Our crews go to stamping shops and get slit steel coils ready for the presses. The coils arrive lying flat on 80 mm timbers and have to be stood upright, which today takes a crane and two people. I want our own air-balanced manipulator arm on a column, guided by hand by one person. It picks the coil up flat, turns it upright and puts it on a stand up to 350 mm high. The worst coil weighs 270 kg and is 750 mm outside, 480 in the bore and 140 wide. Lighter ones have a mean ring diameter anywhere from 550 to 700 mm. A few minutes for changing over is fine.

It travels from site to site, so no bolting to the floor, and the floors are never quite level. Keep the base within 1.4 m square and the whole thing under 2.5 t without a coil. Our truck forks are 150 wide and 60 thick. I need 1.7 m of reach from the column's centre, all the way round, under a 3.6 m ceiling, and at least a third in hand against tipping. Sites give us 8 bar air and 230 V. If either fails, the coil stays up. Whatever holds the coil must be good for three times its weight in every position.

We'll build about 40 a year. It's a mid-priced machine: no luxury, but it has to last and be repairable on site with ordinary tools. We have the usual machine builder's shop with sawing, machining, welding and painting. Around us are suppliers for castings, forgings, sheet metal, plastics, gears, heat treatment, plating, pneumatics and controls.

---

**What hangs on the arm**

The coil is 270 kg, but where its weight acts matters as much. It starts flat and ends on edge, so its middle moves sideways. With the tilt axis where I want it, the coil's middle goes from 88 mm behind the tool's vertical axis to 196 mm in front of it. On a rope balancer the whole tool would swing to follow, so I need a rigid arm.

For the rest I estimate 150 kg of tool, 50 of forearm, 35 of elbow block and 100 of links and cylinders. At full stretch with the coil upright, the moment on the column is 270 × 2.14 + 150 × 1.945 + about 160 kg m for the arm, or 10.1 kN m. On the elbow it is 270 × 1.06 + 150 × 0.865 + 22 kg m, or 4.3 kN m. These two figures size most of the steel.

A carriage on a tall mast would also lift, but it puts a loaded slide on the column and its guides must be pushed along under moment. I choose a parallelogram pivoted above head height. It keeps the elbow axis upright, and the forearm arches over the operator's work. The links are 950 mm, the elbow stands 130 mm further out and the forearm reaches 865 mm, so reach is 1,945 mm with the links level.

**One pressure for the whole lift**

About 555 kg acts at the links' end: coil, tool, forearm, elbow block and half the links. That asks for 555 × 9.81 × 0.95 = 5.2 kN m. One 200 mm cylinder could give it, but it fits neither between the lower link's two bars, 148 mm apart, nor between the head's cheeks, 190 mm apart. Two cylinders do fit. A 160 bore pulls from above and a 125 bore pushes from below, with a 140 mm square cap between the bars. Their anchors lie 250 mm straight above and below the upper pivot. At 7 bar they give 0.7 × (18,850 + 12,270) mm² × 0.25 m = 5.4 kN m.

This geometry also settles the balance. The lever shrinks with the cosine of the link angle, just as the load's does. Over 30 degrees up and down the two agree within 1%, so one regulated pressure floats the load anywhere.

The upper link is a round tube, 101.6 × 8. With the forearm folded sideways it takes the 4.3 kN m as twist, at 42 MPa in the plain tube, where flat bars would simply wind up. The lower link is loaded along its length, by 4.9 kN m over the 150 mm between the links. That is 33 kN with the links level and 38 kN at 30 degrees, so two flat bars do: at 60 × 15 mm they buckle only at 77 kN, even with hinged ends.

Site floors are uneven. Besides four levelling feet, the lower pivot hangs in levers that screws can shift 5.5 mm each way. Over the 150 mm between the pins that is 2 degrees, enough to set the elbow plumb in the links' plane, against drift.

**Three axes pushed by hand**

Slew, elbow and swivel have no motors. One person feels the load better than a joystick would, and there is less to repair. Each axis is a hollow 42CrMo4 shaft in two taper roller bearings, so air and wires pass through the middle. The slew spindle is 100 mm with a 31 mm bore and sees 10.1 kN m / 97,300 mm³ = 104 MPa. The 65 mm elbow spindle sees 163 MPa. Spring-applied calipers only park the axes; the operator does the stopping. A rotary union under the slew spindle lets the arm turn without end.

The column is 245 × 10 tube. Stress is low, 24 MPa in the plain tube, and stiffness decides it: under the full moment its top leans 1.4 mrad, some 3 mm over the reach.

**Holding a ring by its face**

Jaws would have to reach under a coil lying on timbers, or press on its inner wraps. The upper face is free, so I use two magnets, each lying on the ring about 290 mm from the centre. Electromagnets drop the coil in a power cut. Permanent ones don't, provided nothing turns them off. A vane actuator with 78 N m turns each rotor through 36:24 gears, leaving 52 N m before losses against the 35 needed. A spring then drives a lock pin into the rotor's hub, and only air draws it back. That air is released only when both lift cylinders show that the coil has been set down.

Two 80 bore cylinders tilt the magnets. Upright, the coil asks for 270 × 9.81 × 0.221 = 585 N m, and the magnets add some tens. The cylinders give 880 N m at 7 bar.

For other coils the legs slide on profile rails and an index plunger locks each in one of six holes, 60 mm inward to 90 mm outward. The two grips are 795 mm long because they rise and fall with the tool. From the floor to the top of the powered lift, a hand at about 0.9 m always finds them.

**Made forty times a year**

Forty a year doesn't pay for dies or patterns. Plates are laser or flame cut, tubes sawn, and bosses and housings turned from bar. Bearing seats and pin holes are finished after welding, because weld shrinkage would spoil them. Pivot pins and shafts are turned from quenched and tempered steel, the gears are hobbed and case-hardened, and the cabinets are folded sheet. Cylinders, magnets, valves, bearings, rails and calipers are bought.

The base is a 100 mm slab with a ballast block between the fork ways. Slab, ballast and floor plate weigh about 1,440 kg.

**Air, wires and the order of work**

Air enters at the column's foot, rises through the slew spindle and feeds the valves on the head. One loom follows the lower link, drops to the elbow spindle's lower end, rises through it and runs inside the forearm. A coupling in the neck parts it, so the tool comes off with six bolts. Pilot-operated valves sit in the cylinder ports themselves, so a burst hose can't drop the load.

The column is bolted to the base first. The slew unit is built on the bench and lowered in, and its union is connected through a hand hole. Head, links and cylinders follow, then elbow, forearm and cabinets, and the finished tool last. Grease nipples serve all three hand axes.

**Check**

- 270 kg: to be tested. 5.2 kN m needed; 5.4 at 7 bar and 5.6 at the 7.2 bar to which the regulator caps it. The margin is thin and friction comes out of it. Below about 7.2 bar on site the heaviest coil won't rise. If the test fails, the cylinders' anchors must move further out than 250 mm, with longer strokes.
- Stand of 350 mm: met. With the links level the magnets hang 360 mm up. Powered lift adds 355, and the upright rim hangs 287 lower, which leaves 428 mm, or 382 under timbers still strapped to the coil. The coil must be tilted beside the stand, because on the way round its edge dips to 340 mm and the timbers to 256.
- Reach of 1.7 m all round: met. 1,945 mm level, and 1,876 at the floor and at the top of the powered lift.
- Ceiling: met. The forearm's ridge reaches 3.22 m at the upper buffer, under 3.6.
- Base and forks: met. 1,200 mm square, within 1,400; fork ways 230 × 75 mm from every side, for forks of 150 × 60.
- Uneven floor: met up to about 20 mm between corners, which the feet take up; more than that needs packing.
- Mass: met by estimate. Adding up single pieces gives nearer 2,200 kg, still under 2,500. The specified 1,950 is too low: base, column and slew unit weigh 1,740 and tool and arm 335, which is 2,075 before the head. Weigh the first one.
- Tipping: to be tested. By the added-up weights, about 1,835 kg at 0.565 m inside the feet's line against 700 kg m outside it is 1.5. Even if the head and the cabinets add nothing it needs no more ballast: base, column and slew unit alone weigh 1,740 kg, and 1,740 × 0.565 / 700 is 1.4. Each kilogram of the catch named below adds about 1.6 kg m, so the sum must be redone with it.
- Coils of 550 to 700 mm mean diameter: the legs reach them in steps of 60 mm, at most 15 mm off the ring's middle. The pull on narrow rings and the time to change over are to be tested.
- Air or power failure: port valves and lock pins hold by design; to be tested. The 230 V supply is enough: the 24 V units take about 35 W of the power supply's 60.
- Three times the weight: to be tested with the coil flat, where slit edges must keep a fifth of the magnets' 42 kN on solid steel to give the 7.9 kN asked; **missed** upright. There it hangs by friction alone: 42 kN × 0.17 = 7.1 kN, or 2.7 times. I left out a catch so that the tool needs only the coil's upper face. At factor 3 the limit is about 240 kg, and oily or ragged edges hold less. Each kind of coil must be pull-tested first. Before release the tool needs a catch that suits every bore and bears 3 × 270 × 9.81 = 7.9 kN without help from friction. Its weight eats into the lift's thin margin, so the 270 kg must be tested with the catch fitted. Legs, tilt pins and rails still have to be worked out at three times the load.
- One operator: to be tested. The elbow stops at 92 degrees each way, because at 135 the grips could touch the column. The worst place is at the upper buffer: there the tool's axis is 1,264 mm from the column's, the grips reach 739 mm back and the cabinet's stop knob 371 mm out, which leaves about 150 mm for a hand. That costs working room near the column: with the links level the tool's axis comes no nearer than 1,360 mm. The gap is enough for a hand, not for a body: the operator stands on the grips' side, so the manual must forbid getting between the grips and the column. That alone doesn't close the trap: a body needs 500 mm (ISO 13854), which asks for a guard or for elbow stops near 55 degrees. The long tool lands on the floor at 22 degrees down, before the arm's own stop.
- Site repair: partly met. Screws and bearings are standard, but the bearing nuts need hook spanners and the lift cylinders are made to order, so keep a spare set. A hook spanner for each of the three nuts travels with the machine.
- Built to last: not shown. The buyer must say how many lifts a day; then the fatigue of shafts and welds and the bearings' life can be worked out.
- Price: not costed; that has to be done before release.

The model doesn't have the catch yet: how it enters each bore and locks there has to be worked out.

design.py (build123d, millimetres) builds the pieces and their assembly, and ends with product, the parts list, where each made piece names the folder of its shop programs. Its other words: bodies: what moves as one, the first standing still; joins: how the copies of a body hold; joints: a tree, each at 0 in the pose drawn; stops: copies that meet at the end of a range; loops: pins that close a linkage; couples: gears, screws, belts and cables; cables: drawn only; order: each copy with the way it comes from, and how far; show: about six seconds of the product at work; slings: cloth or cord fast to two bodies; yearly: how many are made in a year; spec: the ratings, loads, sizes and flows of such a product; drives: what moves each axis; tools: tool points with their payload. Part 1 of 6:

FILE: design.py
"""Pneumatic column manipulator on a free-standing base, with a magnetic tool that stands steel coils upright."""

from functools import cache
from math import acos, atan2, cos, degrees, hypot, pi, radians, sin, sqrt, tan

from build123d import *



# Threads and fits
PITCH = {4: 0.7, 5: 0.8, 6: 1, 8: 1.25, 10: 1.5, 12: 1.75, 16: 2, 20: 2.5}
CORE = {4: 3.3, 5: 4.2, 6: 5, 8: 6.8, 10: 8.5, 12: 10.2, 16: 14}
CLEAR = {4: 4.5, 5: 5.5, 6: 6.6, 8: 9, 10: 11, 12: 13.5, 16: 17.5, 20: 21}
SPANNER = {5: 8, 6: 10, 8: 13, 10: 16, 12: 18, 16: 24, 20: 30}
NUT_H, THIN_NUT = {6: 5.2, 8: 6.8, 10: 8.4, 12: 10.8, 16: 14.8, 20: 18}, 10
WASHER_T, WASHER_12 = 1.6, (13, 24, 2.5)  # M6; bore, diameter and thickness for M12
G_HALF, G_HALF_PITCH = 20.96, 1.814  # pipe thread G1/2, ISO 228
G_SMALL, G_SMALL_PITCH = 16.66, 1.337  # G3/8
SLIP = 0.03  # off a pin that slides in an H7 hole
GROMMET_HOLE = 24
STRETCH = 0.97  # the bore of a soft sleeve, as a share of what it grips
SEAT_FIT, SHAFT_FIT = 0.03, 0.02  # interference of a bearing in its N7 seat, and on its k5 journal
SHIELD_T = 0.5  # Nilos ring, clamped against a bearing cone
NIPPLE_FEED = 3  # the grease way behind a nipple

SLEW, LIFT, ELBOW, SWIVEL = 213, -8.5, 85, 93.5
LIFT_END, ELBOW_END, SWIVEL_END, TILT_END, VANE_END = 30, 92, 165, 90, 90  # the elbow's end keeps a hand on the grip clear of the column's cabinet

# Base
BASE, SLAB_T, SLAB_Z, BASE_R = 1200, 100, 100, 30
FOOT_AT = 565
FLOOR_T, FLOOR_Z, POCKET_POST_W, POCKET_POSTS = 10, 15, 60, (-525, 0, 525)
POCKET_H = SLAB_Z - FLOOR_Z - FLOOR_T
BALLAST = 580  # between the fork ways; the base holds 1.5 times the tipping moment at full reach

# Column
PLATE, PLATE_T, PLATE_Z = 810, 25, SLAB_Z + SLAB_T
PLATE_BOLTS = [(x * 355, y * 355) for x in (-1, 0, 1) for y in (-1, 0, 1) if x or y]
COLUMN_D, COLUMN_WALL, COLUMN_Z, COLUMN_TOP = 245, 10, PLATE_Z + PLATE_T, 1755
CROWN_D, CROWN_T, CROWN_PCD, CROWN_SCREWS = 270, 25, 235, 12
GUSSET_H, GUSSET_T, GUSSET_LONG, GUSSET_SHORT = 330, 12, 290, 172
GUSSET_SEAM, GUSSET_OPEN = 130, 0.6  # the length on the column, and the share of the reach that stands clear of the plate
PORT_AZ, DUCT_Z, SLEW_PLAY = -67.5, 1610, 0.3
FOOT_SLOT, FOOT_SLOT_Z, FOOT_CLIP_Z = (110, 46), 350, 436
PLATE_CLIP_R, SLAB_CLIP_AT = 400, (-575, 450)  # they carry the mains cord clear of the edges
BOND_AZ, BOND_Z, BOND_X, BOND_YS = -14, 954, -90, (380, 440)  # earth studs on the column, and on foot plate and slab
HAND_HOLE, HAND_Z, HAND_SCREWS = 110, 1540, (-67, 67)  # to the rotary union's ports
HAND_COVER_T, HAND_COVER_H, HAND_COVER_SPREAD = 2, 156, 70

# Slew unit
SLEW_D, SLEW_BORE, SLEW_Z, SLEW_L = 185, 135, 1640, 260
SLEW_FLANGE_D, SLEW_FLANGE_T = 265, 20
SLEW_BEARING, SLEW_SEAL, SLEW_NUT = (100, 150, 32), (120, 150, 12), (100, 130, 18)  # 32020 X, DIN 3760, KM20
SLEW_DISC_D, DISC_T, SLEW_DISC_PCD = 335, 6, 168
SLEW_TOP = SLEW_Z + SLEW_L
SPINDLE_END, SPINDLE_PCD, SPINDLE_PILOT = 1616, 140, 60
SPINDLE_FLANGE, SPINDLE_FLANGE_T, SPINDLE_BORE, UNION_THREAD = 180, 28, 31, 24
UNION_D, UNION_Z = 70, 1520
UNION_SCREWS = [(-22, 0), (22, 0)]
SLEW_NIPPLES = [Rot(0, 0, 15 + 90 * k) * Pos(SLEW_D / 2, 0, SLEW_L - SLEW_SEAL[2] - 1) * Rot(0, 90, 0) for k in range(4)]

# Head: x runs out along the arm, z from the floor
HEAD_Z, HEAD_T, HEAD_FRONT, HEAD_REAR, HEAD_TOP, HEAD_LEAN = 1941, 24, 80, -110, 2668, 4
CHEEK_Z, CHEEK_Y, CHEEK_T = HEAD_Z + HEAD_T, 95, 15
CHEEK_OUT = CHEEK_Y + CHEEK_T
PIVOT_Z, PIVOT_GAP, TRUNNION_GAP = 2425, 150, 250
LEVER_W, LEVER_T, LEVER_SCREW, LEVER_SLOT = 66, 25, 95, 17
LUG_X, LUG_T, LUG_Y, LUG_H, LEVEL_SCREW_L = 44, 15, 19, 34, 40
CAP_SCREWS = [(x, y) for x in (-23, 23) for y in (-23, 23)]
BLOCK_VALVE_SCREWS = [(56 * cos(radians(a)), 56 * sin(radians(a))) for a in (-30, -90, -150)]
FRL_AT, FRL_SCREWS = (-55, 2540), [(28, 38), (28, -38)]
CLEAT_Y, CLEAT_Z, CLEAT_T, CLEAT_BAR_Z, CLEAT_BAR_L, CLEAT_BAR_D = 178, 1800, 10, 1827, 290, 12
CLEAT_SCREWS = [(-52, 92), (52, 92)]
GUIDE_X, GUIDE_Y, GUIDE_Z, GUIDE_H, GUIDE_W, GUIDE_T = 150, 124, 2210, 56, 40, 12
GUIDE_PIN, BRACKET_H, GUIDE_WEB = 36, 80, (35, 50)
EAR_T, EAR_Z = 8, 2005
CHAIN_AT, CHEEK_HOLE, PARKED_PIN = (-30, 2015), (0, 2015), (-50, 130)

# Back of the head: y across, z up its slope
BACK_T, BACK_H = 10, 680
BACK_WINDOW, SUPPLY_SLOT, SUPPLY_SLOT_AT, LIFT_HOSE_AT = (0, 110), (60, 30), (52, 395), (-56, 385)
VALVE_BOX, VALVE_BOX_Z = (200, 340, 130), 195
VALVE_BOX_SCREWS = [(y, VALVE_BOX_Z + z) for y in (-80, 80) for z in (-150, 150)]
VALVES = [(-45, 275), (45, 275), (0, 185)]
VALVE_EARS = 32
PILOT_TANK, PILOT_TANK_AT, PILOT_TANK_EARS, DRAIN_AT = (40, 100), (66, 120), 59, (-70, -72)
SET_DOWN, SET_DOWN_AT, FOLLOW, FOLLOW_AT, EAR_REACH = (36, 26, 30), [(-50, 100), (-80, 100)], (56, 24, 36), (0, 54), 8  # length, width and height, and places
VALVE_BOX_HOLES = [(-59, 214), (-77, 231), (-77, 169)]
TANK_D, TANK_X, TANK_Z, TANK_L = 110, -85, 385, 405
TANK_SCREWS = [(y, z) for y in (-72, 72) for z in (470, 650)]
SHELF_T, SHELF_SCREWS = 6, [(x, y) for x in (-22, -110) for y in (42, 78)]
RELAY_AT, RELAY_SCREWS = (-232, 60, 450), [(-232, 40), (-232, 80)]

# Parallelogram: x along the link
LINK, LINK_D, LINK_WALL = 950, 101.6, 8
UPPER_BOSS, LOWER_BOSS, BOSS_L, BOSS_BORE = 110, 80, 180, 54
NEEDLE, NEEDLE_INNER = (40, 62, 22), 23  # NA4908-2RS
NEEDLE_SEAT = (NEEDLE[2] + NEEDLE_INNER) / 2  # the outer ring is shut in between this shoulder and the thrust washer
PIN_D, TRUNNION_D, PIN_CAP, SMALL_CAP, CAP_T = 40, 30, 52, 40, 8
SPACER_D, THRUST_D, THRUST_PLAY = 48, 72, 0.15
BAR_H, BAR_T, BAR_Y = 60, 15, 74
HORN_T, HORN_Y, HORN_R, UPPER_EYE, LOWER_EYE = 12, 21, 30, (803, 215), (805, -232)
SADDLE, SADDLE_X = (70, 20, 6, 130), 745
SADDLE_TOP = sqrt((LINK_D / 2) ** 2 - (SADDLE[0] / 2 - SADDLE[2]) ** 2) + SADDLE[1]
STUD_X, STUD_D, LIMIT_PIN, LIMIT_ROD, LIMIT_BUFFER = 156, 52, 50, 330, (37, 10)
ROD_D, ROD_PITCH, EYE_W, EYE_L, EYE_THREAD = 20, 1.5, 25, 77, 33  # rod end ISO 12240-4, series K, M20 x 1.5
ROD_START = EYE_L - EYE_THREAD + 4
BAR_HOLE, HORN_HOLE = 788, (770, 85)
LOOM_D, LOOM_CLIPS, CLIP_RISE, CLIP_FOOT = 16, (200, 465, 785), 16, 14

# Cylinders: bore, rod, cap square, tie rod square, rear eye to body, length without stroke, stroke, cap length
UPPER_CYLINDER = (160, 40, 180, 140, 60, 180, 260, 50)
LOWER_CYLINDER = (125, 32, 140, 110, 110, 160, 260, 45)
TILT_CYLINDER = (80, 25, 95, 72, 36, 128, 200, 38)  # ISO 15552, with the swivel eye MP6
LIFT_SPARE, TILT_SPARE = 5, 0.5  # stroke left at the inner end; the tilt cylinders' own ends stop the coil at -0.5 and 91.7 degrees
CYLINDER_EYE_W, NOSE = 50, 25
PORT_DEPTH, PORT_VALVE, THROTTLE = 12, 30, 20
TOP_SENSOR = (150, 200)  # along the upper cylinder, where its piston stands near the top of the lift
AIR, SUPPLY_AIR, RELAY_DROP = 0.7, 0.8, 0.05  # MPa: working pressure, the supply, and what the relay needs above its output

# Elbow block: from its upper pin
ELBOW_X, FORK_T = 130, 12
ELBOW_D, ELBOW_BORE, ELBOW_Z, ELBOW_L = 140, 90, -113, 200
ELBOW_FLANGE, ELBOW_FLANGE_T, ELBOW_DUCT = 170, 18, 25
ELBOW_BEARING, ELBOW_SEAL, ELBOW_NUT = (65, 100, 23), (80, 100, 10), (65, 85, 12)  # 32013 X, DIN 3760, KM13
RIB_T, RIB_R, RIBS, RIB_SCREW_X = 20, 80, (-80, 60), 98
BRIDGE_Z, BRIDGE_T = 84, 10
ELBOW_DISC_D, ELBOW_DISC_Z, ROOT_PCD, ROOT_PILOT, ROOT_T, ROOT_HAND_HOLE = 300, 109, 142, 50, 19, 60
ROOT_SCREWS = [(ROOT_PCD / 2 * cos(radians(a)), ROOT_PCD / 2 * sin(radians(a))) for a in (67.5 + 45 * k for k in range(6))]
DOG_R, DOG_T, DOG_SCREW_R, DOG_SCREW_AZ = (88, 121), 20, 104, 11
STOP_T, STOP_TOP, BRIDGE_R, BUFFER, BUFFER_AT = 16, 107, 124, (25, 30, 7), (-101, 95)  # buffer: diameter, height, stud
COVER_T, COVER_TOP, COVER_LOW, COVER_TIP, COVER_KNEE, COVER_NOSE = 2, 82, -132, (46, -214), 176, 224
CHEEK_BOLT, FORK_HOLE = (64, -70), (45, -26)
VALVE_PLATE_SCREWS, BRAKE_VALVE_SCREWS = [(-12, 60), (32, 60)], [(-14, 133), (10, 133)]

# Brake caliper: from the rim of its disc
CALIPER_H, CALIPER_SCREWS = 36, [(17, -42), (17, 42)]

# Forearm: x out from the elbow axis, z from the floor
FOREARM, TUBE, TUBE_WALL, TUBE_R = 865, 100, 6, 12
BOOM_Z, BOOM_RISE, RIDGE_X, KNEE_FALL, ROOT_TOP = 2470, 6.5, 680, 50, 2528
RIDGE_Z = BOOM_Z + RIDGE_X * tan(radians(BOOM_RISE))
KNEE_Z = RIDGE_Z - (FOREARM - RIDGE_X) * tan(radians(KNEE_FALL))
DROP_Z, DROP_CAP_T, NECK_D, NECK_WALL = 1548, 8, 76.1, 6
NECK_FLANGE_D, NECK_FLANGE_T, NECK_PCD = 125, 12, 105

# Swivel
SWIVEL_D, SWIVEL_Z, SWIVEL_TOP, SWIVEL_FLANGE_T = 85, 1330, 1454, 20
SWIVEL_FOOT, SWIVEL_WAIST, SWIVEL_NIPPLE_Z = 92, (46, 80), 1393
SWIVEL_BEARING, SWIVEL_NUT, SWIVEL_SEAT = (35, 62, 18), (35, 52, 8), 1418  # 32007 X, KM7
SWIVEL_DISC_D, SWIVEL_DISC_PCD, SWIVEL_DUCT, SHAFT_HEAD = 150, 74, 20, (48, 12)
RING_Z, RING_T, STOP_R, STOP_SLEEVE, STOP_AZ = 1356, 15, 88, 18, -37
STOP_ARM_Z, STOP_ARM_T, STOP_FOOT = 1303, 15, 26
COLLAR, DOG, SET_HOLE = 12, 4, 8.2  # a stop's rim, how far its set screws enter the holes beneath, and those holes
HUB_D, HUB_NECK, HUB_SCREWS, HUB_SCREW_AZ = 56, 48, (25, 55), -105
KEYWAY, KEYWAY_R, TAB_WASHER_T = 6, 15, 1.25  # for the tab washer MB7

# Tool: from the swivel axis, the operator at -x, z from the floor
FLANGE_Z, FLANGE_T = 1215, 12
WING_T, WING_SCREWS, WING_TIE = 12, (-108, -72), (-74, 30)
BEAM, BEAM_WALL, BEAM_R, BEAM_Z, BEAM_X = 70, 8, 10, 1138, -85
BEAM_TOP, BEAM_LOW, MIDDLE_X = BEAM_Z + BEAM / 2, BEAM_Z - BEAM / 2, BEAM_X + BEAM
MIDDLE_L, ARM_FROM, ARM_TO, BEAM_CAP_T, PLUG_T, END_T = 400, 94, 507, 4, 12, 8
ARM_Y = (ARM_FROM + ARM_TO) / 2
RISER_Y, RISER_T, END_SCREWS = 47, 12, (-18, 18)
RAIL_SCREWS = (-160, -80, 0, 80, 160)
RAIL_Y, RAIL_L, RAIL_W, RAIL_H, RAIL_SINK, CARRIAGE_H = 300, 400, 34, 29, 12, 48  # profile rail size 35, for the 420 N m of the upright coil
BLOCK_SCREWS = [(x, y) for x in (-25, 25) for y in (-25, 25)]
LEG_Y, CARRIAGE_T = 290, 12
CARRIAGE_TOP = BEAM_LOW - CARRIAGE_H
CARRIAGE_Z = CARRIAGE_TOP - CARRIAGE_T
INDEX_X, INDEX_Z, INDEX_Y, INDEX_L, INDEX_SCREWS, INDEX_SCREW_Z = -195, 1116, 305, 210, (-65, 65), 1146
INDEX_HOLES, INDEX_PITCH, INDEX_ARM_W = 6, 30, 90
INDEX_T, INDEX_ARM_X, INDEX_ARM_T, INDEX_ARM_TOP, PLUNGER_BOSS = 4, -160, 5, 1112, 12
CLEVIS_Z, CLEVIS_Y, CLEVIS_T = 1015, 10.8, 10
SOCKET_AF, SOCKET_L, ROD_TOP_D, ROD_TOP_HOLE = 30, 24, 12, 13
TILT_X, TILT_Z, ROD_Y, CRANK_PIN = -25, 371, 36, (-60, 132)
CRANK_Y, CRANK_T, CRANK_BASE_T, CRANK_SCREWS = 13, 10, 12, (-140, 14)
TIE_Z, TIE_BARS, TIE_BAR, TIE_SCREWS = 510, (-38, 38), (30, 18, 112), (-12, 12)

# Magnets and their switch gears
MAGNET_Z, MAGNET_H, MAGNET_W, MAGNET_FRONT, MAGNET_REAR = 220, 115, 116, -218, 45
MODULE, TEETH, GEAR_W, BACKLASH = 2, (36, 20, 24), 12, 0.15
SQUARE, SQUARE_R, IDLER_D, IDLER_BUSH = 14, 0.5, 12, 18  # needle bush HK1212
IDLER_SEAT, IDLER_SINK, IDLER_JOURNAL, IDLER_ROOT, IDLER_PLAY, IDLER_WASHER = 30, 33, IDLER_D - 0.01, 0.6, 0.25, (5.3, 20, 1.5)
ROTOR_Z = 275
IDLER_Z = ROTOR_Z + MODULE * (TEETH[1] + TEETH[2]) / 2
VANE_Z = IDLER_Z + MODULE * (TEETH[0] + TEETH[1]) / 2
GEAR_BOX, GEAR_BOX_Z, GEAR_PLATE_T = (92, 196, 41.5), 320, 8
MAGNET_SCREWS = [(y, z) for y in (-33, 33) for z in (254, 302)]
VANE_SCREWS = [(y, z) for y in (-20, 20) for z in (VANE_Z - 18, VANE_Z + 22)]
COVER_POSTS = [(y, z) for y in (-36, 36) for z in (234, 340)]
GEAR_Z = GEAR_PLATE_T + 1
ROTOR_END = VANE_END * TEETH[0] / TEETH[2]

# The lock that keeps each magnet switched on, and the sensor that feels the coil
LOCK_HUB_D, LOCK_HUB_L, LOCK_Z, LOCK_PIN, LOCK_STROKE = 40, 21, 35, 8, 5
LOCK_HOLE_D, LOCK_LEAD = 10, 1.5  # the hole leads by the degrees that the meshes and squares lose
LOCK_BRIDGE_T, LOCK_FOOT, LOCK_BODY = 12, 30, (18, 54)
LOCK_SEAT = MAGNET_SCREWS[1][1] + LOCK_BRIDGE_T / 2
LEAD_Z, SENSOR, SENSOR_Z, SENSOR_SCREWS = 354, (30, 20, 10), 232, (-9, 9)

# Handle frame
HANDLE_D, HANDLE_WALL, HANDLE_R = 25, 2, 60
HANDLE_X, HANDLE_Y, HANDLE_Z, HANDLE_REAR, HANDLE_LOW = -657, 300, 1205, 15, 346
GRIP_D, GRIP_L = 34, 795
POST_D, POST_X, POST_Y, POST_LINK_T = 20, -587, 212, 6
POST_LINK = hypot(POST_X - HANDLE_X, HANDLE_Y - POST_Y)
POST_TOP = HANDLE_Z - HANDLE_D / 2 - POST_LINK_T
SEAT_T, CLAMP_XS, CLAMP_SCREWS = 14, (-150, -45), (-16.5, 16.5)
CLAMP_L, CLAMP_W, CLAMP_H, CLAMP_SINK, CLAMP_PLATE_T = 30, 50, HANDLE_Z - BEAM_TOP - SEAT_T, 6, 12
JAW_H, JAW_T, JAW_SLIT = 19, 20, 1  # the halves of a post clamp
CROSS_GAP, CROSSBAR_Z, STRUT_SLOPE = 2 * CLAMP_H + CLAMP_PLATE_T, 745, 34.5
CROSSBAR_X = POST_X - JAW_H - HANDLE_D / 2
STRUT_L = (BEAM_LOW - CROSSBAR_Z + CROSS_GAP * cos(radians(STRUT_SLOPE))) / sin(radians(STRUT_SLOPE))
POD_ZS, POD_CLIPS, MID_Z, MID_CLIPS, FLOAT_AT = (440, 1090), (-50, 50), 668, (-22, 22), -46
BOX_BAR_X, BOX_BAR_SCREWS, TOOL_BOX, TOOL_BOX_Z = -375, (-120, 120), (320, 200, 70), 1200
BOX_SADDLE, CRUSH_D = 3, 10
TOOL_BOX_SCREWS = [(y, z) for y in (-146, 146) for z in (-86, 86)]
CONDUIT_D, CONDUIT_THREAD, CLIP_GAP, CLIP_LEAN = 21, 25, 12, 45
POD_CLIP_X, MAIN_CLIP_X, POST_CLIP_Z = -488, -234, 795
TOOL_GLANDS = [Pos(s * TOOL_BOX[0] / 2, z, TOOL_BOX[2] / 2) * Rot(0, s * 90, 0) for s, z in ((1, 52), (-1, -52), (1, -52), (-1, 30))]
TOOL_GLANDS += [Pos(x, 34, 0) * Rot(180, 0, 0) for x in (-108, 108)]

# Control cabinet on the column: x across its face, z from its middle
SHEET_T, DOOR_H, DOOR_GAP, DOOR_SWING, HINGE_AT, HINGE_HOLES = 1.5, 20, 3, 160, (-100, 100), (-13.5, 9.5)
GASKET_H, GASKET_LIP, LOCK_INSET, KEEPER_Z = 4.8, 2.5, 31, 14  # the door's rim squeezes the foam by three eighths
EARTH_AT, DOOR_EARTH_AT, EARTH_GLAND_X = (92, -120), (70, -125), 45
ANTENNA_AT, ANTENNA_OUT, ANTENNA_L, BULKHEAD = (-86, 75), 24, 143, 12
HOLDERS_AT, WIRE_Z = [(52, -68), (84, 76)], 146
CABINET_AZ, CABINET_Z, CABINET = 26, 1064, (232, 316, 148)
BAND_Z, BAND_T, BAND_D, BAND_PAD, BAND_EAR = 36, 10, 12, (220, 110), 26
CRADLE_NECK, CRADLE_GAP, CRADLE_WRAP = 30, 20, 55  # the saddles: least depth, room between them, degrees on the column each way
CABINET_SCREWS = [(x, BAND_Z + z) for x in (-97, 97) for z in (-45, 45)]
DIN_SCREWS, TERMINAL_Y = (-97, 97), 42
SCREEN_AT, SCREEN_SCREWS = (8, 76), [(x, z) for x in (-72, 72) for z in (-40, 40)]
SWITCH_AT, SWITCH_SCREWS, DOOR_LOCK_AT = (8, -68), [(-24, 0), (24, 0)], (LOCK_INSET - CABINET[0] / 2, 2)
LAMP_X, GLAND_X, PLUG_X, PLUG_SCREWS, NET_X, CABINET_MID = 0, 65, 20, (-42, 42), -65, 80
MODULES = {"Breaker": (-77, 18, 70), "Power supply": (-47, 40, 90), "PLC": (9, 70, 62), "Safety relay": (56, 22, 95), "Terminal block": (77, 18, 45)}

# The coil that the tool carries
COIL_D, COIL_BORE, COIL_W, COIL_X, TIMBER_AZ, TIMBER_AT = 750, 480, 140, -88, 67, 265
TIMBER_W, BAND_W, GROOVE = 66, 18, 8
PAYLOAD = 270  # kg

# Ways for a piece's z to point
UP, DOWN, FORE, AFT, LEFT, RIGHT = Rot(0, 0, 0), Rot(180, 0, 0), Rot(0, 90, 0), Rot(0, -90, 0), Rot(-90, 0, 0), Rot(90, 0, 0)
ACROSS, FACING = Plane.YZ.location, Plane((0, 0, 0), (0, -1, 0), (-1, 0, 0)).location
SIDE, SIDES = {1: LEFT, -1: RIGHT}, (1, -1)
STAND, HANG = (Align.CENTER, Align.CENTER, Align.MIN), (Align.CENTER, Align.CENTER, Align.MAX)
CUT = Mode.SUBTRACT


# Sketches and features that many pieces share


def polar(r, angle):
    return r * cos(radians(angle)), r * sin(radians(angle))


def circle_of(pcd, count, start=0):
    return [polar(pcd / 2, start + 360 * k / count) for k in range(count)]


def outline(*corners, plane=Plane.XY):
    """A polygon; a third number is that corner's radius."""
    points = [c[:2] for c in corners]
    clockwise = sum(a[0] * b[1] - a[1] * b[0] for a, b in zip(points, points[1:] + points[:1])) < 0
    with BuildSketch(plane) as sketch:
        Polygon(*(points[::-1] if clockwise else points), align=None)
        for x, y, *radius in corners:
            if radius:
                fillet(sketch.vertices().sort_by_distance((x, y, 0))[0], radius[0])
    return sketch.sketch


def half_section(*corners):
    """Half of a turned piece from (diameter, z) corners; a third number is that corner's chamfer."""
    points, spots = [], [Vector(c[0] / 2, c[1]) for c in corners]
    for k, (corner, spot) in enumerate(zip(corners, spots)):
        ends = [spot + (spots[(k + step) % len(spots)] - spot).normalized() * corner[2] for step in (-1, 1)] if len(corner) > 2 else [spot]
        points += [(p.X, p.Y) for p in ends]
    return outline(*points, plane=Plane.XZ)


def folded(path, t, r, plane=Plane.XY):
    """The section of sheet t thick that is folded along this middle line, with inside radius r."""
    spots = [Vector(*p) for p in path]
    normals = [Vector(a.Y - b.Y, b.X - a.X).normalized() for a, b in zip(spots, spots[1:])]
    sides = []
    for hand in SIDES:
        corners = []
        for k, spot in enumerate(spots):
            before, after = normals[max(k - 1, 0)], normals[min(k, len(normals) - 1)]
            p, turn = spot + (before + after) * (hand * t / 2 / (1 + before.dot(after))), before.cross(after).Z
            corners.append((p.X, p.Y, r if turn * hand > 0 else r + t) if abs(turn) > 1e-6 else (p.X, p.Y))
        sides += corners[::hand]
    return outline(*sides, plane=plane)


def box_section(size, wall, r, plane=Plane.XY):
    with BuildSketch(plane) as sketch:
        RectangleRounded(size, size, r)
        RectangleRounded(size - 2 * wall, size - 2 * wall, r - wall, mode=CUT)
    return sketch.sketch


def rounds(points, d, mode=CUT):
    with Locations(*points):
        Circle(d / 2, mode=mode)


def on_face(points, z, way=UP):
    return [Pos(x, y, z) * way for x, y in points]


def holes(mouths, d, depth):
    with Locations(*mouths):
        Cylinder(d / 2, depth, align=HANG, mode=CUT)


def tapped(mouths, d, depth):
    holes(mouths, d, depth)
    holes(mouths, CORE[d], depth + 3 * PITCH[d])


def countersunk(mouths, d, depth):
    holes(mouths, CLEAR[d], depth)
    with Locations(*mouths):
        Cone(d / 2, 1.12 * d, 0.62 * d, align=HANG, mode=CUT)


def boss(places, d, h):
    with Locations(*places):
        Cylinder(d / 2, h, align=STAND)


def block(xs, ys, zs, mode=Mode.ADD):
    with Locations((min(xs), min(ys), min(zs))):
        Box(*(abs(b - a) for a, b in (xs, ys, zs)), align=(Align.MIN,) * 3, mode=mode)


def hexagon(across, z, h):
    with BuildSketch(Plane.XY.offset(z)) as sketch:
        RegularPolygon(across / 2, 6, major_radius=False)
    extrude(sketch.sketch, amount=h)


def pad(length, width, r, z, h, mode=Mode.ADD, at=(0, 0)):
    extrude(Pos(*at, z) * outline(*[(x * length / 2, y * width / 2, r) for x, y in ((-1, -1), (1, -1), (1, 1), (-1, 1))]), amount=h, mode=mode)


def tray(length, width, height):
    """Sheet with four flanges folded up."""
    t = SHEET_T
    for plane, span, reach in ((Plane.XZ, length, width), (Plane.YZ, width, length)):
        edge = (span - t) / 2
        extrude(folded([(-edge, height), (-edge, t / 2), (edge, t / 2), (edge, height)], t, t, plane), amount=reach / 2 - 2 * t, both=True)


def mitre(z, angle, keep):
    """Saws a tube that lies along z; its +x side moves up by the angle's tangent."""
    split(bisect_by=Plane((0, 0, z), z_dir=(-sin(radians(angle)), 0, cos(radians(angle)))), keep=keep)


def round_tube(d, wall, length):
    with BuildPart() as tube:
        with BuildSketch():
            Circle(d / 2)
            Circle(d / 2 - wall, mode=CUT)
        extrude(amount=length)
    return tube.part


def sleeve(d, bore, length):
    with BuildPart() as piece:
        revolve(half_section((bore, 0, 0.3), (d, 0, 0.5), (d, length, 0.5), (bore, length, 0.3)), Axis.Z)
    return piece.part


# Linkage


def swung(point, angle):
    x, z = polar(hypot(*point), degrees(atan2(point[1], point[0])) + angle)
    return x, z


def span(eye, anchor, angle):
    """Length and slope from an anchor to an eye that is swung about the origin."""
    x, z = (a - b for a, b in zip(swung(eye, angle), anchor))
    return hypot(x, z), degrees(atan2(z, x))


UPPER_PULL = (UPPER_EYE, (0, TRUNNION_GAP))
LOWER_PUSH = (LOWER_EYE, (0, -TRUNNION_GAP))
LIMITER = ((STUD_X, 0), (GUIDE_X, GUIDE_Z - PIVOT_Z))
TILTER = (CRANK_PIN, (BEAM_X - TILT_X, CLEVIS_Z - TILT_Z))
FORK_X, FORK_Z = LINK * cos(radians(LIFT)), PIVOT_Z + LINK * sin(radians(LIFT))
ROOT_Z = FORK_Z + ELBOW_DISC_Z + DISC_T


# Base and column


def make_slab():
    """Solid plate, most of the ballast."""
    feet = [(x * FOOT_AT, y * FOOT_AT) for x in SIDES for y in SIDES]
    with BuildPart() as slab:
        with BuildSketch():
            RectangleRounded(BASE, BASE, BASE_R)
        extrude(amount=SLAB_T)
        holes(on_face(feet, 0, DOWN), CORE[16], SLAB_T)
        holes(on_face(feet, 0, DOWN), 16, 50)
        tapped(on_face(PLATE_BOLTS, SLAB_T), 16, 36)
        tapped([Pos(SLAB_CLIP_AT[0] + CLIP_FOOT, SLAB_CLIP_AT[1], SLAB_T)], 5, 10)
    return slab.part


def make_floor_plate():
    """Closes the fork pockets from below; its corners leave room for a spanner on the feet."""
    with BuildPart() as plate:
        with BuildSketch():
            Rectangle(2 * FOOT_AT + POCKET_POST_W, 2 * FOOT_AT + POCKET_POST_W)
            with GridLocations(BASE, BASE, 2, 2):
                notch = BASE - 2 * POCKET_POSTS[2] - FLOOR_T
                RectangleRounded(notch, notch, 10, mode=CUT)
        extrude(amount=FLOOR_T)
    return plate.part


def make_ballast_block():
    with BuildPart() as ballast:
        with BuildSketch():
            RectangleRounded(BALLAST, BALLAST, BASE_R)
        extrude(amount=POCKET_H)
    return ballast.part


def make_pocket_post():
    with BuildPart() as post:
        with BuildSketch():
            Rectangle(POCKET_POST_W, POCKET_H, align=(Align.CENTER, Align.MIN))
        extrude(amount=FLOOR_T)
    return post.part


def make_foot_plate():
    with BuildPart() as plate:
        with BuildSketch():
            RectangleRounded(PLATE, PLATE, BASE_R)
            rounds(PLATE_BOLTS, CLEAR[16])
        extrude(amount=PLATE_T)
        tapped(on_face([polar(CLIP_FOOT - PLATE_CLIP_R, PORT_AZ)], PLATE_T), 5, 10)
    return plate.part


def make_column_tube():
    """Hose and mains cable enter by the front slot at its foot; the cable leaves by the rear one. Both are lined with rubber."""
    wall = lambda z, way=1: Pos(way * COLUMN_D / 2, 0, z - COLUMN_Z) * (FORE if way > 0 else AFT)
    with BuildPart() as tube:
        add(round_tube(COLUMN_D, COLUMN_WALL, COLUMN_TOP - CROWN_T - COLUMN_Z))
        with BuildSketch(Plane.YZ):
            with Locations((0, FOOT_SLOT_Z - COLUMN_Z)):
                SlotOverall(*FOOT_SLOT, rotation=90)
        extrude(amount=COLUMN_D, both=True, mode=CUT)
        holes([wall(DUCT_Z)], GROMMET_HOLE, 2 * COLUMN_WALL)
        holes([wall(HAND_Z, -1)], HAND_HOLE, 3 * COLUMN_WALL)
        holes([wall(FOOT_CLIP_Z), *(wall(HAND_Z + z, -1) for z in HAND_SCREWS)], 5, 2 * COLUMN_WALL)
    return tube.part


def make_hand_cover():
    """Rolled to the column."""
    r = COLUMN_D / 2
    with BuildPart() as cover:
        with BuildSketch(Plane.XZ.rotated((0, 0, -HAND_COVER_SPREAD / 2))):
            with Locations((r + HAND_COVER_T / 2, 0)):
                Rectangle(HAND_COVER_T, HAND_COVER_H)
        revolve(axis=Axis.Z, revolution_arc=HAND_COVER_SPREAD)
        holes([Pos(r + HAND_COVER_T, 0, z) * FORE for z in HAND_SCREWS], CLEAR[5], 2 * HAND_COVER_T)
    return cover.part


def gusset(reach):
    """A strut from the column to the plate, open beneath."""
    with BuildPart() as plate:
        extrude(outline((GUSSET_OPEN * reach, 0), (reach, 0), (reach, 25, 10), (22, GUSSET_H, 10), (0, GUSSET_H), (0, GUSSET_H - GUSSET_SEAM)), amount=GUSSET_T)
    return plate.part


def make_long_gusset():
    return gusset(GUSSET_LONG)


def make_short_gusset():
    return gusset(GUSSET_SHORT)


def make_column_flange():
    with BuildPart() as flange:
        revolve(half_section((SLEW_D + SLEW_PLAY, 0, 1), (CROWN_D, 0, 1), (CROWN_D, CROWN_T, 1), (SLEW_D + SLEW_PLAY, CROWN_T, 2)), Axis.Z)
        holes(on_face(circle_of(CROWN_PCD, CROWN_SCREWS), CROWN_T), 12, CROWN_T)
    return flange.part


# Slew unit


def journal(bearing, shoulder):
    """The corners of the tight seat below a shoulder; the other cone slides on the plain shaft as the lock nut sets it."""
    d, _, width = bearing
    return (d, shoulder - width - 2), (d + SHAFT_FIT, shoulder - width), (d + SHAFT_FIT, shoulder)


def bearing_housing(d, bore, length, bearing, seal):
    seat, width = bearing[1] - SEAT_FIT, bearing[2]
    top = length - seal[2] - 2 - width
    revolve(half_section((seat, 0, 1), (d, 0, 1), (d, length, 1), (seat, length, 1), (seat, top), (bore, top), (bore, width), (seat, width)), Axis.Z)


def grease_ways(mouths, wall):
    tapped(mouths, 6, 7)
    holes(mouths, NIPPLE_FEED, wall + 1)


def make_slew_housing():
    with BuildPart() as housing:
        bearing_housing(SLEW_D, SLEW_BORE, SLEW_L, SLEW_BEARING, SLEW_SEAL)
        tapped(on_face(circle_of(SLEW_DISC_PCD, 6), SLEW_L), 6, 14)
        tapped(on_face(circle_of(SLEW_DISC_PCD, 2), 0, DOWN), 6, 14)
        grease_ways(SLEW_NIPPLES, (SLEW_D - SLEW_BEARING[1]) / 2)
    return housing.part


def make_slew_flange():
    with BuildPart() as flange:
        revolve(half_section((SLEW_D + 0.2, 0, 1), (SLEW_FLANGE_D, 0, 1), (SLEW_FLANGE_D, SLEW_FLANGE_T, 1), (SLEW_D + 0.2, SLEW_FLANGE_T, 1)), Axis.Z)
        holes(on_face(circle_of(CROWN_PCD, CROWN_SCREWS), SLEW_FLANGE_T), CLEAR[12], SLEW_FLANGE_T)
    return flange.part


def make_slew_disc():
    """Its twelve holes let the driver through to the flange screws."""
    with BuildPart() as disc:
        with BuildSketch():
            Circle(SLEW_DISC_D / 2)
            Circle(SLEW_SEAL[0] / 2 + 5, mode=CUT)
            rounds(circle_of(CROWN_PCD, CROWN_SCREWS), 20)
        extrude(amount=DISC_T)
        countersunk(on_face(circle_of(SLEW_DISC_PCD, 6), DISC_T), 6, DISC_T)
    return disc.part


def make_slew_spindle():
    """z = 0 at its lower end; M100 x 2 outside for the lock nut, M33 x 2 inside for the rotary union."""
    d, shoulder, flange = SLEW_BEARING[0], SLEW_TOP - SLEW_SEAL[2] - 2 - SPINDLE_END, HEAD_Z - SPINDLE_END
    under = flange - SPINDLE_FLANGE_T
    with BuildPart() as spindle:
        revolve(half_section((33, 0), (d, 0, 1.5), *journal(SLEW_BEARING, shoulder), (SLEW_SEAL[0], shoulder, 1), (SLEW_SEAL[0], under), (SPINDLE_FLANGE, under, 1), (SPINDLE_FLANGE, flange, 1),
                             (SPINDLE_PILOT - 0.1, flange), (SPINDLE_PILOT - 0.1, flange + 8, 1), (SPINDLE_BORE, flange + 8), (SPINDLE_BORE, UNION_THREAD), (33, UNION_THREAD)), Axis.Z)
        holes(on_face(circle_of(SPINDLE_PCD, 8, 22.5), flange), 16, SPINDLE_FLANGE_T)
    return spindle.part


def make_union_stay():
    """Keeps the rotary union's body from turning."""
    with BuildPart() as stay:
        with BuildSketch():
            SlotOverall(SLEW_D - 2, 24)
            rounds(circle_of(SLEW_DISC_PCD, 2) + UNION_SCREWS, CLEAR[6])
        extrude(amount=4)
    return stay.part


# Head

SLEW_CALIPER_SCREWS = [(-SLEW_DISC_D / 2 - x, y) for x, y in CALIPER_SCREWS]
VALVE_SCREWS = [(y + s * VALVE_EARS, z) for y, z in VALVES for s in SIDES] + [(PILOT_TANK_AT[0], PILOT_TANK_AT[1] + s * PILOT_TANK_EARS) for s in SIDES]
VALVE_SCREWS += [(y, z + s * (SET_DOWN[0] / 2 + EAR_REACH)) for y, z in SET_DOWN_AT for s in SIDES] + [(FOLLOW_AT[0] + s * (FOLLOW[0] / 2 + EAR_REACH), FOLLOW_AT[1]) for s in SIDES]


def make_head_base():
    """Two prongs at the rear carry the slew caliper."""
    with BuildPart() as base:
        with BuildSketch():
            half = [(HEAD_FRONT, CHEEK_OUT), (HEAD_REAR, CHEEK_OUT), (HEAD_REAR, 58, 10), (-198, 58, 8), (-198, 29, 3), (-136, 29, 20)]
            add(outline(*half, *[(x, -y, *r) for x, y, *r in half[::-1]]))
            Circle(SPINDLE_PILOT / 2, mode=CUT)
            rounds(circle_of(SPINDLE_PCD, 8, 22.5), CLEAR[16])
            rounds(SLEW_CALIPER_SCREWS, 6)
        extrude(amount=HEAD_T)
        tapped(on_face(CLEAT_SCREWS, 0, DOWN), 8, 13)
    return base.part


def make_head_cheek():
    """The origin is the upper pivot. The lower pin has a slot, in which the levelling lever shifts it."""
    low, top = CHEEK_Z - PIVOT_Z, HEAD_TOP - PIVOT_Z
    with BuildPart() as cheek:
        with BuildSketch():
            add(outline((HEAD_FRONT, low), (HEAD_FRONT, top, 10), (HEAD_REAR + (top - low) * tan(radians(HEAD_LEAN)), top, 8), (HEAD_REAR, low)))
            rounds([(0, TRUNNION_GAP)], 90, Mode.ADD)
            Circle(PIN_D / 2, mode=CUT)
            with Locations((0, -PIVOT_GAP)):
                SlotOverall(PIN_D + 11, PIN_D + 1, mode=CUT)
            rounds([(0, s * TRUNNION_GAP) for s in SIDES], TRUNNION_D)
            rounds([(x, y + s * TRUNNION_GAP) for x, y in CAP_SCREWS for s in SIDES], 6)
            rounds([(x, y + TRUNNION_GAP) for x, y in BLOCK_VALVE_SCREWS], 6)
            rounds([(FRL_AT[0] + x, FRL_AT[1] + z - PIVOT_Z) for x, z in FRL_SCREWS], 6)
            rounds([(0, -LEVER_SCREW)], 10)
            rounds([(x, z - PIVOT_Z) for x, z in (CHAIN_AT, CHEEK_HOLE)], 6)
        extrude(amount=CHEEK_T)
    return cheek.part


def make_head_back():
    with BuildPart() as back:
        with BuildSketch():
            with Locations((0, 0.7)):
                Rectangle(2 * CHEEK_Y, BACK_H, align=(Align.CENTER, Align.MIN))
            rounds([BACK_WINDOW], 60)
            with Locations(SUPPLY_SLOT_AT):
                SlotOverall(*SUPPLY_SLOT, mode=CUT)
            rounds([LIFT_HOSE_AT], GROMMET_HOLE)
            rounds(VALVE_BOX_SCREWS + TANK_SCREWS + VALVE_SCREWS, 6)
        extrude(amount=BACK_T)
    return back.part


def make_level_lug():
    """Its screw stands far enough off the cheek for the lock nut and a ring spanner to clear the 5 mm fillet weld."""
    with BuildPart() as lug:
        with BuildSketch():
            add(outline((0, -20), (LUG_H, -13, 8), (LUG_H, 13, 8), (0, 20)))
            rounds([(LUG_Y, 0)], 12)
        extrude(amount=LUG_T)
    return lug.part


def make_level_lever():
    """Hangs on the upper pin and carries the lower one, so that two locked screws can set the elbow axis plumb; the rear one bears up to 18 kN."""
    with BuildPart() as lever:
        with BuildSketch():
            Circle(LEVER_W / 2)
            add(outline((-LEVER_W / 2, 0), (-LEVER_W / 2, -PIVOT_GAP - 34, 6), (LEVER_W / 2, -PIVOT_GAP - 34, 6), (LEVER_W / 2, 0)))
            rounds([(0, 0), (0, -PIVOT_GAP)], PIN_D)
            with Locations((0, -LEVER_SCREW)):
                SlotOverall(LEVER_SLOT, CLEAR[10], mode=CUT)
        extrude(amount=LEVER_T)
    return lever.part


def make_guide_web():
    """Lies on the head's cheek, flush with its front edge, and carries the outer guide cheek."""
    with BuildPart() as web:
        Box(*GUIDE_WEB, BRACKET_H, align=(Align.MAX, Align.MIN, Align.CENTER))
    return web.part


def make_guide_cheek():
    root, half = HEAD_FRONT - GUIDE_X, BRACKET_H / 2
    with BuildPart() as cheek:
        with BuildSketch():
            add(outline((root, -half), (32, -half, 5), (32, half, 5), (root, half)))
            Circle(GUIDE_PIN / 2, mode=CUT)
        extrude(amount=GUIDE_T)
    return cheek.part


def make_guide_block():
    """The limit rod slides through it, and the nuts, or the buffer before them, end the lift on its faces with up to 35 kN."""
    with BuildPart() as guide:
        Box(50, GUIDE_W, GUIDE_H)
        holes([Pos(0, 0, GUIDE_H / 2)], ROD_D + 0.5, GUIDE_H)
        holes([Pos(0, GUIDE_W / 2, 0) * LEFT], GUIDE_PIN, GUIDE_W)
    return guide.part


GUIDE_PIN_L = GUIDE_W + 2 + 2 * GUIDE_T


def make_guide_pin():
    """The block rocks on it; the limit rod passes through and keeps it in place."""
    d = GUIDE_PIN - 2 * SLIP
    with BuildPart() as piece:
        revolve(half_section((0, 0), (d, 0, 1), (d, GUIDE_PIN_L, 1), (0, GUIDE_PIN_L)), Axis.Z)
        holes([Pos(0, d / 2, GUIDE_PIN_L / 2) * LEFT], ROD_D + 0.5, d)
        holes(on_face([(s * 10, 0) for s in SIDES], GUIDE_PIN_L), 5, 6)  # for the pin spanner that lines it up
    return piece.part


def make_sling_ear():
    with BuildPart() as ear:
        with BuildSketch():
            add(outline((0, -16), (62, -9, 8), (62, 9, 8), (0, 16)))
            rounds([(50, 0)], 8.5)
        extrude(amount=EAR_T)
    return ear.part


def make_cleat_plate():
    with BuildPart() as plate:
        with BuildSketch():
            add(outline((-66, 78, 4), (66, 78, 4), (66, 150, 15), (20, CLEAT_Y + 20, 15), (-20, CLEAT_Y + 20, 15), (-66, 150, 15)))
            Circle(92, mode=CUT)
            rounds(CLEAT_SCREWS, CLEAR[8])
            rounds([(0, CLEAT_Y)], 16.2)
            rounds([PARKED_PIN], 10.2)
        extrude(amount=CLEAT_T)
    return plate.part


def make_cleat_post():
    """With its bar, a cleat to hang the supply hose on for transport."""
    length = HEAD_Z - 2 - CLEAT_Z
    with BuildPart() as post:
        revolve(half_section((0, 0), (16, 0, 1), (16, length, 1), (0, length)), Axis.Z)
        holes([Pos(8, 0, CLEAT_BAR_Z - CLEAT_Z) * FORE], CLEAT_BAR_D + 0.1, 16)
    return post.part


def make_cleat_bar():
    with BuildPart() as bar:
        revolve(half_section((0, 0), (CLEAT_BAR_D, 0, 1), (CLEAT_BAR_D, CLEAT_BAR_L, 1), (0, CLEAT_BAR_L)), Axis.Z)
    return bar.part


CALIPER_POST = HEAD_Z - SLEW_TOP - DISC_T / 2 - CALIPER_H / 2


def make_caliper_post():
    return sleeve(16, CLEAR[6], CALIPER_POST)


def cabinet(size):
    """An open tray; its door hinges on the +x side. The corners of trays and doors are welded shut before coating."""
    tray(*size)
    holes([Pos(size[0] / 2, y, size[2] + DOOR_GAP / 2 + HINGE_HOLES[0]) * FORE for y in HINGE_AT], 3.2, SHEET_T)


def door(size, lock):
    tray(size[0], size[1], DOOR_H)
    holes([Pos(size[0] / 2, y, DOOR_H + DOOR_GAP / 2 - HINGE_HOLES[1]) * FORE for y in HINGE_AT], 3.2, SHEET_T)
    holes(on_face([lock], SHEET_T), 16.5, SHEET_T)


def make_lock_keeper():
    """Welded inside the wall at x = 0; the lock's cam hooks under it at z = 0."""
    with BuildPart() as keeper:
        extrude(folded([(1, -22), (1, 1), (11, 1)], 2, 2, Plane.XZ), amount=15, both=True)
    return keeper.part


VALVE_LOCK_AT, PILOT_HOSE, BRAKE_HOSE_X = (LOCK_INSET - VALVE_BOX[0] / 2, -140), (-108, -78), -108
GROMMETS = [Pos(-y, s * VALVE_BOX[1] / 2, -x) * SIDE[s] for s, x, y in ((1, TANK_X, 0), (1, *PILOT_HOSE), (-1, BRAKE_HOSE_X, 0))]
DRAIN = Pos(-DRAIN_AT[1], -VALVE_BOX[1] / 2, -DRAIN_AT[0]) * RIGHT


def make_valve_cabinet():
    inside = lambda points: on_face([(-y, z - VALVE_BOX_Z) for y, z in points], SHEET_T)
    roof = lambda points: [Pos(-y, VALVE_BOX[1] / 2, -x) * LEFT for x, y in points]
    with BuildPart() as box:
        cabinet(VALVE_BOX)
        holes(inside(VALVE_BOX_SCREWS + VALVE_SCREWS), CLEAR[6], SHEET_T)
        holes(inside([BACK_WINDOW]), 60, SHEET_T)
        holes(roof(SHELF_SCREWS), CLEAR[6], SHEET_T)
        holes(GROMMETS, GROMMET_HOLE, SHEET_T)
        holes([DRAIN], 16.5, SHEET_T)
        holes([Pos(-VALVE_BOX[0] / 2, z - VALVE_BOX_Z, -x) * AFT for x, z in VALVE_BOX_HOLES], 5, SHEET_T)
    return box.part


def make_valve_door():
    with BuildPart() as lid:
        door(VALVE_BOX, (VALVE_LOCK_AT[0], -VALVE_LOCK_AT[1]))
    return lid.part


def make_relay_shelf():
    """Stands on washers, so that the door swings under it."""
    with BuildPart() as shelf:
        with BuildSketch():
            add(outline((-10, 26, 5), (-10, 94, 5), (-262, 94, 5), (-262, 26, 5)))
            rounds(SHELF_SCREWS, CLEAR[6])
            rounds([(-182, 60)], 36)
        extrude(amount=SHELF_T)
        countersunk(on_face(RELAY_SCREWS, 0, DOWN), 6, SHELF_T)
    return shelf.part


# Parallelogram


def make_upper_tube():
    """Coped at both ends to the bosses."""
    with BuildPart() as tube:
        with BuildSketch(Plane.YZ):
            Circle(LINK_D / 2)
            Circle(LINK_D / 2 - LINK_WALL, mode=CUT)
        extrude(amount=LINK)
        holes([Pos(x, LINK_D, 0) * LEFT for x in (0, LINK)], UPPER_BOSS, 2 * LINK_D)
        holes([Pos(STUD_X, LINK_D, 0) * LEFT], STUD_D + 0.2, 2 * LINK_D)
    return tube.part


def link_boss(d):
    seat, width = NEEDLE[1] - SEAT_FIT, NEEDLE_SEAT
    with BuildPart() as hub:
        revolve(half_section((seat, 0, 0.5), (d, 0, 1), (d, BOSS_L, 1), (seat, BOSS_L, 0.5), (seat, BOSS_L - width), (BOSS_BORE, BOSS_L - width), (BOSS_BORE, width), (seat, width)), Axis.Z)
    return hub.part


def make_upper_boss():
    return link_boss(UPPER_BOSS)


def make_lower_boss():
    return link_boss(LOWER_BOSS)


def make_lower_bar():
    with BuildPart() as bar:
        with BuildSketch():
            Rectangle(LINK - 60, BAR_H)
            rounds([(s * LINK / 2, 0) for s in SIDES], LOWER_BOSS)
            rounds([(BAR_HOLE - LINK / 2, 0)], 6)
        extrude(amount=BAR_T)
        tapped([Pos(x + CLIP_FOOT - LINK / 2, BAR_H / 2, BAR_T / 2) * LEFT for x in LOOM_CLIPS], 5, 10)
    return bar.part


def make_horn_saddle():
    """A channel that spreads the horns' load into the tube."""
    width, height, wall, length = SADDLE
    with BuildPart() as saddle:
        with BuildSketch(Plane.YZ):
            Rectangle(width, height, align=(Align.CENTER, Align.MIN))
            with Locations((0, wall)):
                Rectangle(width - 2 * wall, height, align=(Align.CENTER, Align.MIN), mode=CUT)
        extrude(amount=length / 2, both=True)
    return saddle.part


def horn(eye, throat, back, *small):
    """A crescent that reaches forward to the cylinder's eye and leaves room for the elbow block."""
    hand = 1 if eye[1] > 0 else -1
    root = [(SADDLE_X + x, hand * SADDLE_TOP) for x in (-52, 48)]
    chin, tip, crown = (Vector(*eye) + Vector(*polar(HORN_R, hand * a)) for a in (-62, 25, 108))
    with BuildPart() as plate:
        with BuildSketch():
            with BuildLine():
                Line(*root)
                ThreePointArc(root[1], throat, chin)
                ThreePointArc(chin, tip, crown)
                ThreePointArc(crown, back, root[0])
            make_face()
            rounds([eye], TRUNNION_D)
            for hole in small:
                rounds([hole], 6)
        extrude(amount=HORN_T, dir=(0, 0, 1))
    return plate.part


def make_upper_horn():
    return horn(UPPER_EYE, (776, 130), (712, 172), HORN_HOLE)


def make_lower_horn():
    return horn(LOWER_EYE, (778, -140), (714, -182))


def pin(d, length, thread):
    with BuildPart() as piece:
        revolve(half_section((0, 0), (d - SLIP, 0, 1), (d - SLIP, length, 1), (0, length)), Axis.Z)
        tapped([Pos(0, 0, length), DOWN], thread, 2 * thread + 2)
    return piece.part


HEAD_PIN_L, ELBOW_PIN_L = 2 * (CHEEK_OUT + LEVER_T) - 1, 2 * (CHEEK_Y + FORK_T) - 1  # short of the fork, so that the caps clamp the inner rings


def make_head_pin():
    return pin(PIN_D, HEAD_PIN_L, 10)


def make_elbow_pin():
    return pin(PIN_D, ELBOW_PIN_L, 10)


def make_trunnion_pin():
    return pin(TRUNNION_D, 2 * CHEEK_OUT, 8)


def make_horn_pin():
    return pin(TRUNNION_D, 2 * (HORN_Y + HORN_T), 8)


def end_cap(d, screw):
    with BuildPart() as cap:
        revolve(half_section((CLEAR[screw], 0), (d, 0, 0.5), (d, CAP_T, 2), (2.24 * screw, CAP_T), (CLEAR[screw], CAP_T - (2.24 * screw - CLEAR[screw]) / 2)), Axis.Z)
    return cap.part


def make_pin_cap():
    return end_cap(PIN_CAP, 10)


def make_small_cap():
    return end_cap(SMALL_CAP, 8)

def make_thrust_washer():
    """Its hub is clamped on the bearing's inner ring, and its rim guides the link; faced to suit the welded fork."""
    bore, t = PIN_D + 0.2, CHEEK_Y - BOSS_L / 2
    with BuildPart() as ring:
        revolve(half_section((bore, 0, 0.3), (SPACER_D, 0), (SPACER_D + 2, THRUST_PLAY), (THRUST_D, THRUST_PLAY, 0.5), (THRUST_D, t, 0.5), (bore, t, 0.3)), Axis.Z)
    return ring.part


def make_pivot_sleeve():
    return sleeve(SPACER_D, PIN_D + 1, BOSS_L - 2 * NEEDLE_INNER)


TRUNNION_SLEEVE = CHEEK_Y - CYLINDER_EYE_W / 2 - 0.5


def make_trunnion_sleeve():
    return sleeve(40, TRUNNION_D + 1, TRUNNION_SLEEVE)


def make_trunnion_cap():
    with BuildPart() as cap:
        with BuildSketch():
            Circle(27)
            rounds(CAP_SCREWS, 19, Mode.ADD)
            rounds(CAP_SCREWS, CLEAR[6])
            Circle(CLEAR[8] / 2, mode=CUT)
        extrude(amount=6)
    return cap.part


STUD_FROM, STUD_TO, EYE_PLAY = -LINK_D / 2 - 3, GUIDE_Y - EYE_W / 2 - 0.3, 0.6
STUD_L = STUD_TO - STUD_FROM


def make_limit_stud():
    """Welded into both walls of the upper tube."""
    with BuildPart() as stud:
        revolve(half_section((0, 0), (STUD_D, 0, 1), (STUD_D, STUD_L, 2), (0, STUD_L)), Axis.Z)
        holes([Pos(0, 0, STUD_L)], ROD_D, LIMIT_PIN + 5)
    return stud.part


LIMIT_PIN_SIZES = [(ROD_D + 0.05, -LIMIT_PIN, -2), (ROD_D - SLIP, 0, EYE_W + EYE_PLAY)]


def make_limit_pin():
    """Pressed into the stud; it carries the rod end, and has no shoulder where it is bent most."""
    (seat, low, high), (neck, start, top) = LIMIT_PIN_SIZES
    with BuildPart() as piece:
        revolve(half_section((0, low), (seat, low, 1), (seat, high), (neck, start), (neck, top, 0.5), (0, top)), Axis.Z)
        tapped([Pos(0, 0, top)], 8, 14)
    return piece.part


# Elbow block

ELBOW_CALIPER_SCREWS = [(ELBOW_X - ELBOW_DISC_D / 2 - x, y) for x, y in CALIPER_SCREWS]
ELBOW_NIPPLE = Pos(0, -ELBOW_D / 2, 0) * RIGHT
DOG_SCREWS = [polar(DOG_SCREW_R, s * DOG_SCREW_AZ) for s in SIDES]


def make_elbow_cheek():
    with BuildPart() as cheek:
        with BuildSketch():
            add(outline((75, BRIDGE_Z), (-30, BRIDGE_Z), (-52, 10, 60), (-52, -PIVOT_GAP), (52, -PIVOT_GAP), (58, -100, 30), (75, -80, 10)))
            rounds([(0, -PIVOT_GAP)], 104, Mode.ADD)
            rounds([(0, 0), (0, -PIVOT_GAP)], PIN_D)
            rounds(VALVE_PLATE_SCREWS + [CHEEK_BOLT], 8)
            rounds([FORK_HOLE], 6)
        extrude(amount=FORK_T)
    return cheek.part


def make_elbow_rib():
    """The origin is the elbow axis."""
    with BuildPart() as rib:
        with BuildSketch():
            half = [(0, RIB_R), (78 - ELBOW_X, RIB_R), (74 - ELBOW_X, CHEEK_Y), (24 - ELBOW_X, CHEEK_Y)]
            add(outline(*half, *[(x, -y) for x, y in half[::-1]]))
            Circle(RIB_R)
            Circle(ELBOW_D / 2 + 0.2, mode=CUT)
        extrude(amount=RIB_T)
        tapped([Pos(RIB_SCREW_X - ELBOW_X, s * RIB_R, RIB_T / 2) * SIDE[s] for s in SIDES], 5, 10)
    return rib.part


def make_elbow_housing():
    with BuildPart() as housing:
        bearing_housing(ELBOW_D, ELBOW_BORE, ELBOW_L, ELBOW_BEARING, ELBOW_SEAL)
        grease_ways([Pos(0, 0, -ELBOW_Z) * ELBOW_NIPPLE], (ELBOW_D - ELBOW_BORE) / 2)
    return housing.part


def make_elbow_bridge():
    """Ties the cheeks and carries the caliper; the notch clears the lowered link, and the arc the stop dog."""
    with BuildPart() as bridge:
        with BuildSketch():
            half = [(47, CHEEK_Y + FORK_T), (-30, CHEEK_Y + FORK_T), (-48, 54, 8), (-48, 31, 3), (-20, 31, 15)]
            add(outline(*half, *[(x, -y, *r) for x, y, *r in half[::-1]]))
            rounds([(ELBOW_X, 0)], 2 * BRIDGE_R)
            rounds(ELBOW_CALIPER_SCREWS, 6)
        extrude(amount=BRIDGE_T)
    return bridge.part


def make_elbow_stop():
    """Stands on the upper rib against the bridge, with a buffer on each side; x from the elbow axis."""
    near, far, low = -ELBOW_FLANGE / 2 - 2, -sqrt(BRIDGE_R**2 - (STOP_T / 2) ** 2), RIBS[1] + RIB_T
    with BuildPart() as stop:
        with BuildSketch():
            add(outline((near, low), (near, STOP_TOP, 2), (far + 11, STOP_TOP, 4), (far, BRIDGE_Z + 6), (far, low)))
            rounds([BUFFER_AT], 8)
        extrude(amount=STOP_T)
    return stop.part


def make_stop_dog():
    """Bolted under the elbow disc; at each end of the swing one of its faces lies flat on a buffer."""
    with BuildPart() as dog:
        with BuildSketch():
            Circle(DOG_R[1])
            Circle(DOG_R[0], mode=CUT)
            for s in SIDES:
                with Locations(Rot(0, 0, s * (180 - ELBOW_END)) * Pos(0, s * (DOG_R[1] - STOP_T / 2 - BUFFER[1]))):
                    Rectangle(3 * DOG_R[1], 2 * DOG_R[1], mode=CUT)
            rounds(DOG_SCREWS, 12)
        extrude(amount=DOG_T)
    return dog.part


def make_elbow_spindle():
    """z as in the elbow block; M65 x 2 for the lock nut."""
    d, end, shoulder, flange = ELBOW_BEARING[0], ELBOW_Z - 16, ELBOW_Z + ELBOW_L - ELBOW_SEAL[2] - 2, ELBOW_DISC_Z - ELBOW_FLANGE_T
    with BuildPart() as spindle:
        revolve(half_section((ELBOW_DUCT, end, 1), (d, end, 1.5), *journal(ELBOW_BEARING, shoulder), (ELBOW_SEAL[0], shoulder, 1), (ELBOW_SEAL[0], flange), (ELBOW_FLANGE, flange, 1),
                             (ELBOW_FLANGE, ELBOW_DISC_Z, 1), (ROOT_PILOT - 0.1, ELBOW_DISC_Z), (ROOT_PILOT - 0.1, ELBOW_DISC_Z + 14, 1), (ELBOW_DUCT, ELBOW_DISC_Z + 14, 1)), Axis.Z)
        holes(on_face(ROOT_SCREWS, ELBOW_DISC_Z), 12, ELBOW_FLANGE_T)
    return spindle.part


def make_elbow_disc():
    with BuildPart() as disc:
        with BuildSketch():
            Circle(ELBOW_DISC_D / 2)
            Circle(ROOT_PILOT / 2 + 0.15, mode=CUT)
            rounds(ROOT_SCREWS + DOG_SCREWS, CLEAR[12])
        extrude(amount=DISC_T)
    return disc.part


def cover_plan(y, nose):
    return [(40, y), (nose - 40, y), (nose, y - 40), (nose, 40 - y), (nose - 40, -y), (40, -y)]


def make_elbow_cover():
    with BuildPart() as cover:
        extrude(folded(cover_plan(RIB_R + COVER_T / 2, COVER_NOSE), COVER_T, COVER_T, Plane.XY.offset(-220)), amount=220 + COVER_TOP)
        extrude(outline((84, COVER_TOP), (84, -92), (*COVER_TIP, 2), (COVER_KNEE, COVER_LOW), (230, COVER_LOW), (230, COVER_TOP), plane=Plane.XZ), amount=100, both=True, mode=Mode.INTERSECT)
        holes([Pos(RIB_SCREW_X, s * (RIB_R + COVER_T), z + RIB_T / 2) * SIDE[s] for z in RIBS for s in SIDES], CLEAR[5], COVER_T)
        holes([Pos(ELBOW_X, -RIB_R - COVER_T, 0) * RIGHT], 14, COVER_T)  # to the grease nipple
    return cover.part


def make_cover_floor():
    """Welded between the cover's walls, under the loop of the arm loom."""
    (x, z), up = COVER_TIP, COVER_T / 2
    with BuildPart() as floor:
        extrude(folded([(x + 4, z + 4), (COVER_KNEE, COVER_LOW + up), (COVER_NOSE, COVER_LOW + up)], COVER_T, COVER_T, Plane.XZ), amount=RIB_R, both=True)
        extrude(outline(*cover_plan(RIB_R, COVER_NOSE - up - 0.3), plane=Plane.XY.offset(z)), amount=-z, mode=Mode.INTERSECT)
    return floor.part
